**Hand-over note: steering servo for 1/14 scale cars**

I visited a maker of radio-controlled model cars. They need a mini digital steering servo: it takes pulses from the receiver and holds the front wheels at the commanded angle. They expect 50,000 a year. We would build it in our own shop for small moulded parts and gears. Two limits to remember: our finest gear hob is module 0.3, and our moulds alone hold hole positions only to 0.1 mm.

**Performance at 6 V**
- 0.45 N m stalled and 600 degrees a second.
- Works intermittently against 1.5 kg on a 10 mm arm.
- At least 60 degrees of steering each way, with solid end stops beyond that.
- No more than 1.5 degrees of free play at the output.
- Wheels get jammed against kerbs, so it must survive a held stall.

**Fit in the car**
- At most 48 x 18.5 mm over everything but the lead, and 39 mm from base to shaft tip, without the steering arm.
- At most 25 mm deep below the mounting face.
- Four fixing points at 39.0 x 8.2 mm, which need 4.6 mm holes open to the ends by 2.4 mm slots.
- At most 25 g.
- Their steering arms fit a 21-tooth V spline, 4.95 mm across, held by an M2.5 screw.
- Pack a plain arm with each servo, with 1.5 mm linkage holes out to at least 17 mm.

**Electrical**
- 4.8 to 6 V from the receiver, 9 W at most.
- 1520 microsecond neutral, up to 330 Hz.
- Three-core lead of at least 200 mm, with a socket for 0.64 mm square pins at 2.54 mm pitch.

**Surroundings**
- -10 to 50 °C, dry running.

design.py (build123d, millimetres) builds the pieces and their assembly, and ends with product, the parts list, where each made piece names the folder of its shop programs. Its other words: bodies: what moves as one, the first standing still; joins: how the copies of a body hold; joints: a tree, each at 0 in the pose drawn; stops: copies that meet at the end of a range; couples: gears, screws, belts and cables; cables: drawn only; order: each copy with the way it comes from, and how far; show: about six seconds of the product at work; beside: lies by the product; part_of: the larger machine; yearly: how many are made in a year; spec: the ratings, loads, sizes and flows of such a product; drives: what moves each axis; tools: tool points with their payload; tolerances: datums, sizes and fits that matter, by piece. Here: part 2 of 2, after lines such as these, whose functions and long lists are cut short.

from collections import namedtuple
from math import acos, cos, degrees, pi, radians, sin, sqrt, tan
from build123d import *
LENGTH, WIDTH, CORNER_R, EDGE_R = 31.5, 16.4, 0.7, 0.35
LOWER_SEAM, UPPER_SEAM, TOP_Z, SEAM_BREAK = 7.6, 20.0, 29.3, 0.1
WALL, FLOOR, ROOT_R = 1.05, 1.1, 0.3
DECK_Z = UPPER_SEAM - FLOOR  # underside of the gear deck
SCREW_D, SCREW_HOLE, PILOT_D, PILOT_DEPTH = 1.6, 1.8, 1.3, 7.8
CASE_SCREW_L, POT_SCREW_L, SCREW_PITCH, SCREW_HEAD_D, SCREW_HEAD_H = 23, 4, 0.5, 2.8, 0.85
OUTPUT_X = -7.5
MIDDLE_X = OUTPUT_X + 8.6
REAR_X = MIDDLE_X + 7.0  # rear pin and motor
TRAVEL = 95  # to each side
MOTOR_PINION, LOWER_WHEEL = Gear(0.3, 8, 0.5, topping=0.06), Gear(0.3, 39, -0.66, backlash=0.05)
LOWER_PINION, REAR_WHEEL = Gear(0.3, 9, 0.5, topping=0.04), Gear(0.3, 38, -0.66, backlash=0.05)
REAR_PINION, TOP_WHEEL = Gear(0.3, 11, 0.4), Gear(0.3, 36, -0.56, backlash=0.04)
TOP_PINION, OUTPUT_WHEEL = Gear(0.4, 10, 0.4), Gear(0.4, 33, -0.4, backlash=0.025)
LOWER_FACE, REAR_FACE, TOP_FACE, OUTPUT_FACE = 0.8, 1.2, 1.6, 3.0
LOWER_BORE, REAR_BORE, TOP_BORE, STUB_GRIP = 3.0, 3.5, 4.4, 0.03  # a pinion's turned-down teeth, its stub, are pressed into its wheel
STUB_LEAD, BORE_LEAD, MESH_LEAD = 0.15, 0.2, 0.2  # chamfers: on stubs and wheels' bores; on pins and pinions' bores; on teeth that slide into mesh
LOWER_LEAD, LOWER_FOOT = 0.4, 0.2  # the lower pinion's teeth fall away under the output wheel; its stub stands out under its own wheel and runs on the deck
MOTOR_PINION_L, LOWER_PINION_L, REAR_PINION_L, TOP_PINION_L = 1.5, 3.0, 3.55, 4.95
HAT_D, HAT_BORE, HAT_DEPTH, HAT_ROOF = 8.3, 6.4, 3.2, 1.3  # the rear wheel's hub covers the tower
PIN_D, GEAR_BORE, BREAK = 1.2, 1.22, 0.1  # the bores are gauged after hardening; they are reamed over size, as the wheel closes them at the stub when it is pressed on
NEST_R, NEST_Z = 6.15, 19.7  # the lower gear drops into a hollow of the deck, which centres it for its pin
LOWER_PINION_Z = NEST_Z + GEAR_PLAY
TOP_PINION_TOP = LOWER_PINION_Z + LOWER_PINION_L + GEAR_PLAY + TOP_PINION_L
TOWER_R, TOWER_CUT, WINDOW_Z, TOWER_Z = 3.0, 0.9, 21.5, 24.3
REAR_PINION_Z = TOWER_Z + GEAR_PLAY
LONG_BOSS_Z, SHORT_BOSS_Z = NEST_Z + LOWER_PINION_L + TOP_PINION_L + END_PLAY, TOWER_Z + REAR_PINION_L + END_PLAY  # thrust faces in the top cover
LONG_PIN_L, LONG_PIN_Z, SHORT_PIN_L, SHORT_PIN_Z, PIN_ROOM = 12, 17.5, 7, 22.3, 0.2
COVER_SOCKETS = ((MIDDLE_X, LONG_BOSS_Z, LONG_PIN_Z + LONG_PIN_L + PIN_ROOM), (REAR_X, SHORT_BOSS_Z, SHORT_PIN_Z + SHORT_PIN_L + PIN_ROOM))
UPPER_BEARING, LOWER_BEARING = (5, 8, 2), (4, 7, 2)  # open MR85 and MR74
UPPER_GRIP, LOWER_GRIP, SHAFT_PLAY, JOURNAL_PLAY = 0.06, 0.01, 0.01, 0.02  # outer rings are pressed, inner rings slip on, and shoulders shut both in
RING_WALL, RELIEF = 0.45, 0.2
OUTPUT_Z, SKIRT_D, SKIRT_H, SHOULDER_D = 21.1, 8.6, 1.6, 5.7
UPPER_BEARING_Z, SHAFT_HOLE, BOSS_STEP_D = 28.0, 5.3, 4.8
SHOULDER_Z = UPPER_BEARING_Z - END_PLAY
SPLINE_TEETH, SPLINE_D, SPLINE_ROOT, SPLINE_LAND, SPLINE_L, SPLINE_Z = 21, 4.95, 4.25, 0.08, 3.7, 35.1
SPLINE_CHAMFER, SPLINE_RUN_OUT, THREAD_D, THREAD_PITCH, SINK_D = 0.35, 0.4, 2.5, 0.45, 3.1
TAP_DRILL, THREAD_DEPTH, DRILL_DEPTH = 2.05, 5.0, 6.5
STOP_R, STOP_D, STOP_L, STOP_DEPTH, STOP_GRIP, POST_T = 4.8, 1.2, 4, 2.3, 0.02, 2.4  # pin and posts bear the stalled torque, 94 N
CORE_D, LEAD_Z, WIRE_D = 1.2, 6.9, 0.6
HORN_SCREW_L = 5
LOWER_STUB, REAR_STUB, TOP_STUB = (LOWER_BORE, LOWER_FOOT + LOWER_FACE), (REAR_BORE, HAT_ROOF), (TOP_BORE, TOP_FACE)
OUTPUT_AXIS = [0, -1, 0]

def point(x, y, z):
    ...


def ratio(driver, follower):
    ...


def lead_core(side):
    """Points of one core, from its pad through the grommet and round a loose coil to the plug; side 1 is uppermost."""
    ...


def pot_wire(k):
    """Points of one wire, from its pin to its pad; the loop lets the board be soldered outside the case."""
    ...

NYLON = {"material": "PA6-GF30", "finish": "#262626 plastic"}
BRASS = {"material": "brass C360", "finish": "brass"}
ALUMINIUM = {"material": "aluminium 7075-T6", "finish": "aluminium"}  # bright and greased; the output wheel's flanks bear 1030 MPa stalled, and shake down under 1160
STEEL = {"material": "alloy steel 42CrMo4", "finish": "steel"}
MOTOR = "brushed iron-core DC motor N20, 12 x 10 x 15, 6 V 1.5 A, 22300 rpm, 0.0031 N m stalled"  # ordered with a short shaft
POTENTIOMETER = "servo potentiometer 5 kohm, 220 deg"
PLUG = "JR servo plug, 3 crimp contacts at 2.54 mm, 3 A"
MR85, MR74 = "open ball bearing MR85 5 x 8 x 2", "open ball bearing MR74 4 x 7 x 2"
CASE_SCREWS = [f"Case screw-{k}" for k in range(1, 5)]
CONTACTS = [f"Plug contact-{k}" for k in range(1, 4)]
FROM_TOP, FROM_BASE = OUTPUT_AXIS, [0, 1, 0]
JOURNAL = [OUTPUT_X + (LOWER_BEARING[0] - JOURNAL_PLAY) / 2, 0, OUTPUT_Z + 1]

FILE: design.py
COVER_SEAT = [OUTPUT_X + (UPPER_BEARING[1] - UPPER_GRIP) / 2, 0, UPPER_BEARING_Z + 1]
GEAR_POCKET, GEAR_SEAT = [(LOWER_BEARING[1] - LOWER_GRIP) / 2, 0, 1], [(UPPER_BEARING[0] - SHAFT_PLAY) / 2, 0, UPPER_BEARING_Z + 1 - OUTPUT_Z]


def hinge(name, moves, x, z, **more):
    return {"name": name, "type": "hinge", "on": "case", "moves": moves, "at": point(x, 0, z), "axis": OUTPUT_AXIS, **more}


def forming_screw(length, threaded):
    return {"bought": f"thread-forming screw for plastics {SCREW_D} x {length}, low pan head, cross recess", "material": "steel", "finish": "blackened steel",
            "threads": [{"male": True, "d": SCREW_D, "pitch": -SCREW_PITCH, "from": [0, 0, threaded - length], "to": [0, 0, -length]}]}


def pinion_limits(length, stub):
    """Bore, stub and length of a pinion that runs on a pin, as hardened."""
    bore, land = [0, 0, length / 2], GEAR_BORE / 2 + BORE_LEAD + BREAK
    return {"datums": [bore],
            "features": [{"at": bore, "size": [-0.004, 0.012]}, {"at": [(stub[0] + STUB_GRIP) / 2, 0, stub[1] / 2], "size": [-0.011, 0.011]},
                         {"at": [land, 0, length], "place": 0.04}]}


def put(copies, way=None, travel=20):
    return {"put": copies, "from": way, "travel": travel} if way else {"put": copies}


product = {
    "name": "Mini digital steering servo, 22 g, metal gears",
    "yearly": 50000,
    "part_of": "radio-controlled model car",
    "beside": ["Horn-1", "Horn screw-1"],  # packed loose; in use the horn is pushed onto the spline and the screw holds it there
    "pieces": {
        "Top cover": {"folder": "top_cover", **NYLON},
        "Middle case": {"folder": "middle_case", **NYLON},
        "Bottom cover": {"folder": "bottom_cover", **NYLON},
        "Output gear": {"folder": "output_gear", **ALUMINIUM,
                        "threads": [{"male": False, "d": THREAD_D, "pitch": THREAD_PITCH, "from": [0, 0, SPLINE_Z - OUTPUT_Z], "to": [0, 0, SPLINE_Z - OUTPUT_Z - THREAD_DEPTH]}]},
        "Top wheel": {"folder": "top_wheel", **STEEL},
        "Rear wheel": {"folder": "rear_wheel", **STEEL},
        "Lower wheel": {"folder": "lower_wheel", **BRASS},
        "Top pinion": {"folder": "top_pinion", **STEEL},
        "Rear pinion": {"folder": "rear_pinion", **STEEL},
        "Lower pinion": {"folder": "lower_pinion", **STEEL},
        "Motor pinion": {"folder": "motor_pinion", **BRASS},
        "Coupler": {"folder": "coupler", "material": "acetal (POM)", "finish": "white plastic"},
        "Control board": {"folder": "control_board", "material": "FR4", "finish": "green plastic"},
        "Insulator": {"folder": "insulator", "material": "PET", "finish": "clear"},
        "Label": {"folder": "label", "material": "PET", "finish": "#2a74d0 plastic"},
        "Grommet": {"folder": "grommet", "material": "TPE", "finish": "black rubber"},
        "Horn": {"folder": "horn", "material": "acetal (POM)", "finish": "white plastic"},
        "Motor": {"bought": MOTOR, "finish": "zinc steel", "material": "steel", "grams": 4.9},
        "Motor shaft": {"bought": MOTOR, "finish": "steel", "material": "steel", "grams": 0.1},
        "Potentiometer": {"bought": POTENTIOMETER, "finish": "black plastic", "material": "PBT-GF30", "grams": 0.5},
        "Potentiometer shaft": {"bought": POTENTIOMETER, "finish": "brass", "material": "brass", "grams": 0.2},
        "Upper outer ring": {"bought": MR85, "finish": "steel", "material": "bearing steel 100Cr6", "grams": 0.2},
        "Upper inner ring": {"bought": MR85, "finish": "steel", "material": "bearing steel 100Cr6", "grams": 0.1},
        "Lower outer ring": {"bought": MR74, "finish": "steel", "material": "bearing steel 100Cr6", "grams": 0.17},
        "Lower inner ring": {"bought": MR74, "finish": "steel", "material": "bearing steel 100Cr6", "grams": 0.08},
        "Long pin": {"bought": f"hardened and ground dowel pin {PIN_D} x {LONG_PIN_L}, h4", "finish": "steel", "material": "bearing steel 100Cr6"},
        "Short pin": {"bought": f"hardened and ground dowel pin {PIN_D} x {SHORT_PIN_L}, h4", "finish": "steel", "material": "bearing steel 100Cr6"},
        "Stop pin": {"bought": f"hardened and ground dowel pin {STOP_D} x {STOP_L}", "finish": "steel", "material": "bearing steel 100Cr6"},
        "Case screw": forming_screw(CASE_SCREW_L, 7),
        "Potentiometer screw": forming_screw(POT_SCREW_L, POT_SCREW_L),
        "Horn screw": {"bought": f"ISO7045 M{THREAD_D}x{HORN_SCREW_L}"},
        "Plug housing": {"bought": PLUG, "finish": "black plastic", "material": "PBT-GF30", "grams": 0.2},
        "Plug contact": {"bought": PLUG, "finish": "gold", "material": "phosphor bronze", "grams": 0.06},
    },
    "bodies": {
        "case": ["Middle case-1"],
        "output": ["Output gear-1", "Stop pin-1", "Coupler-1", "Upper inner ring-1", "Lower outer ring-1", "Potentiometer shaft-1"],
        "top gear": ["Top pinion-1", "Top wheel-1"],
        "rear gear": ["Rear pinion-1", "Rear wheel-1"],
        "lower gear": ["Lower pinion-1", "Lower wheel-1"],
        "rotor": ["Motor shaft-1", "Motor pinion-1"],
    },
    "joins": [
        ["Top pinion-1", "Top wheel-1", "press"],
        ["Rear pinion-1", "Rear wheel-1", "press"],
        ["Lower pinion-1", "Lower wheel-1", "press"],
        ["Motor pinion-1", "Motor shaft-1", "press"],
        ["Stop pin-1", "Output gear-1", "press"],
        ["Lower outer ring-1", "Output gear-1", "press"],
        ["Coupler-1", "Output gear-1", "press"],
        ["Coupler-1", "Potentiometer shaft-1", "press"],
        ["Upper outer ring-1", "Top cover-1", "press"],
        ["Long pin-1", "Middle case-1", "press"],
        ["Short pin-1", "Middle case-1", "press"],
        ["Motor-1", "Middle case-1", "glue"],
        ["Control board-1", "Motor-1", "solder"],  # at the two tabs
        ["Label-1", "Top cover-1", "glue"],  # self-adhesive
    ],
    "joints": [
        hinge("output", "output", OUTPUT_X, UPPER_BEARING_Z, range=[-TRAVEL, TRAVEL]),
        hinge("top gear", "top gear", MIDDLE_X, TOP_PINION_TOP - TOP_FACE),
        hinge("rear gear", "rear gear", REAR_X, REAR_PINION_Z + HAT_ROOF),
        hinge("lower gear", "lower gear", MIDDLE_X, LOWER_PINION_Z + LOWER_FOOT + LOWER_FACE),
        hinge("rotor", "rotor", REAR_X, DECK_Z),
    ],
    "stops": [{"joint": "output", "at": side * TRAVEL, "between": ["Stop pin-1", "Top cover-1"]} for side in (-1, 1)],
    "couples": [
        {"follows": "top gear", "drive": "output", "ratio": ratio(OUTPUT_WHEEL, TOP_PINION), "between": ["Top pinion-1", "Output gear-1"]},
        {"follows": "rear gear", "drive": "top gear", "ratio": ratio(TOP_WHEEL, REAR_PINION), "between": ["Rear pinion-1", "Top wheel-1"]},
        {"follows": "lower gear", "drive": "rear gear", "ratio": ratio(REAR_WHEEL, LOWER_PINION), "between": ["Lower pinion-1", "Rear wheel-1"]},
        {"follows": "rotor", "drive": "lower gear", "ratio": ratio(LOWER_WHEEL, MOTOR_PINION), "between": ["Motor pinion-1", "Lower wheel-1"]},
    ],
    # 222 : 1 at 65% turns the motor's 0.0031 N m and 22,300 rpm into 0.45 N m and 600 deg/s; a third of that lasts, in intermittent duty.
    "drives": [{"joint": "output", "by": ["Motor-1", "Motor shaft-1"], "rated": 0.15, "peak": 0.45, "speed": 600, "brake": False}],
    "tools": [{"on": "Output gear-1", "at": point(OUTPUT_X, 0, SPLINE_Z), "payload_kg": 1.5}],
    # Rails: 4.8 to 6 V, 1.5 A at stall, from the receiver by the red and brown cores to J1; 3.3 V, 10 mA, from regulator U2.
    # Motor: MOSFET bridge Q1 to Q4 (5 A), by its own tabs, soldered into the board.
    # Overload: when the wiper stands still for 2 s under more than a third of full drive, U1 falls back to a quarter (0.6 W) until the command changes;
    # it also switches the bridge off while its own temperature sensor, beside the motor's end cap, reads over 85 C.
    # Potentiometer: ground, wiper and 3.3 V by three wires to J2 and the controller's analogue input.
    # Command: pulses of 1520 us at neutral, up to 330 Hz, by the orange core to J1. There is no brake and no stop button.
    "cables": [
        *({"d": CORE_D, "finish": f"{colour} plastic", "through": lead_core(side)} for colour, side in (("#4a2622", 1), ("#d8261c", 0), ("#f0a028", -1))),
        *({"d": WIRE_D, "finish": f"{colour} plastic", "through": pot_wire(k)} for k, colour in enumerate(("black", "white", "red"))),
    ],
    "order": [
        {"group": "lower gear", "steps": [put(["Lower wheel-1"]), put(["Lower pinion-1"], FROM_TOP)]},
        {"group": "rear gear", "steps": [put(["Rear wheel-1"]), put(["Rear pinion-1"], FROM_TOP)]},
        {"group": "top gear", "steps": [put(["Top wheel-1"]), put(["Top pinion-1"], FROM_BASE)]},
        {"group": "output", "steps": [put(["Output gear-1"]), put(["Stop pin-1"], FROM_TOP), put(["Coupler-1"], FROM_BASE),
                                      put(["Lower outer ring-1", "Lower inner ring-1"], FROM_BASE)]},
        {"group": "motor", "steps": [put(["Motor-1", "Motor shaft-1"]), put(["Motor pinion-1"], FROM_TOP)]},
        {"group": "cover", "steps": [put(["Top cover-1"]), put(["Upper outer ring-1", "Upper inner ring-1"], FROM_BASE)]},
        put(["Middle case-1"]),
        put(["Potentiometer-1", "Potentiometer shaft-1"], FROM_BASE, 25),
        put(["Potentiometer screw-1", "Potentiometer screw-2"], FROM_BASE),
        {"put": ["@lower gear"], "path": [[0, NEST_Z - UPPER_SEAM, 0], [0, 0, 20]]},  # slid under the tower, it drops into its nest
        put(["Long pin-1", "Short pin-1"], FROM_TOP),
        put(["@motor"], FROM_BASE, 25),
        put(["Insulator-1"], FROM_BASE),
        put(["Control board-1"], FROM_BASE),
        put(["Plug housing-1", *CONTACTS], [0, 0, 1]),
        put(["Grommet-1"], FROM_BASE),  # threaded on the lead before that is soldered, and seated here
        put(["@rear gear"], FROM_TOP),  # teeth and pins are greased, and the potentiometer centred
        put(["@output"], FROM_TOP),
        put(["@top gear"], FROM_TOP),
        put(["@cover"], FROM_TOP),
        put(["Bottom cover-1"], FROM_BASE),  # before it goes on, neutral and end points are written through the pads on the board's outer side
        put(CASE_SCREWS, FROM_BASE, 30),
        put(["Label-1"], FROM_TOP),
        put(["Horn-1", "Horn screw-1"], [0, 0, 1]),  # laid beside the servo
    ],
    "show": [{"move": {"output": angle}, "seconds": seconds} for angle, seconds in ((30, 0.6), (-30, 0.8), (60, 1.0), (-60, 1.0), (90, 1.0), (-90, 1.0), (0, 0.6))],
    # Both jigs locate on the output's bearing, and hold the gear centres to it within 0.02. The heights that set an end play are held closer than its 0.2.
    "tolerances": {
        "Middle case": {"datums": [[-4, 5, UPPER_SEAM], JOURNAL],
                        "features": [{"at": JOURNAL, "size": [-0.035, 0.035]},
                                     *({"at": [x, 0, z], "size": "H7", "position": 0.04} for x, z in ((MIDDLE_X, LONG_PIN_Z + 1), (REAR_X, SHORT_PIN_Z + 1), (REAR_X, DECK_Z + 0.6))),
                                     *({"at": at, "place": 0.05} for at in ([OUTPUT_X + BOSS_STEP_D / 2 - 0.2, 0, OUTPUT_Z], [MIDDLE_X + 1.2, 0, NEST_Z], [REAR_X + 1.5, 0, TOWER_Z]))]},
        "Top cover": {"datums": [[0, WIDTH / 2 - WALL / 2, UPPER_SEAM], COVER_SEAT],
                      "features": [{"at": COVER_SEAT, "size": [-0.045, 0.045]},
                                   *({"at": [x, 0, end - 0.5], "size": "H7", "position": 0.04} for x, _, end in COVER_SOCKETS),
                                   *({"at": at, "place": 0.06} for at in ([OUTPUT_X + UPPER_BEARING[1] / 2 - RING_WALL / 2, 0, UPPER_BEARING_Z + UPPER_BEARING[2]],
                                                                          [MIDDLE_X + 1.2, 0, LONG_BOSS_Z], [REAR_X + 1.2, 0, SHORT_BOSS_Z]))]},
        "Output gear": {"datums": [GEAR_POCKET, GEAR_SEAT],
                        "features": [{"at": GEAR_POCKET, "size": "JS6"}, {"at": GEAR_SEAT, "size": "js6"},
                                     {"at": [SHOULDER_D / 2 - 0.1, 0, SHOULDER_Z - OUTPUT_Z], "place": 0.04}]},
        "Top pinion": pinion_limits(TOP_PINION_L, TOP_STUB),
        "Rear pinion": pinion_limits(REAR_PINION_L, REAR_STUB),
        "Lower pinion": pinion_limits(LOWER_PINION_L, LOWER_STUB),
    },
    "spec": {"grams": 22, "volts": 6, "watts": 9, "mates": [["Output gear-1", "M2.5"]], "celsius": [-10, 50],
             "loads": [{"joint": "output", "newton_metres": 0.45},
                       {"on": "Output gear-1", "newtons": 45, "way": [0, 0, -1], "at": point(OUTPUT_X, 0, SPLINE_Z)}]},  # stalled, on a 10 mm arm
}
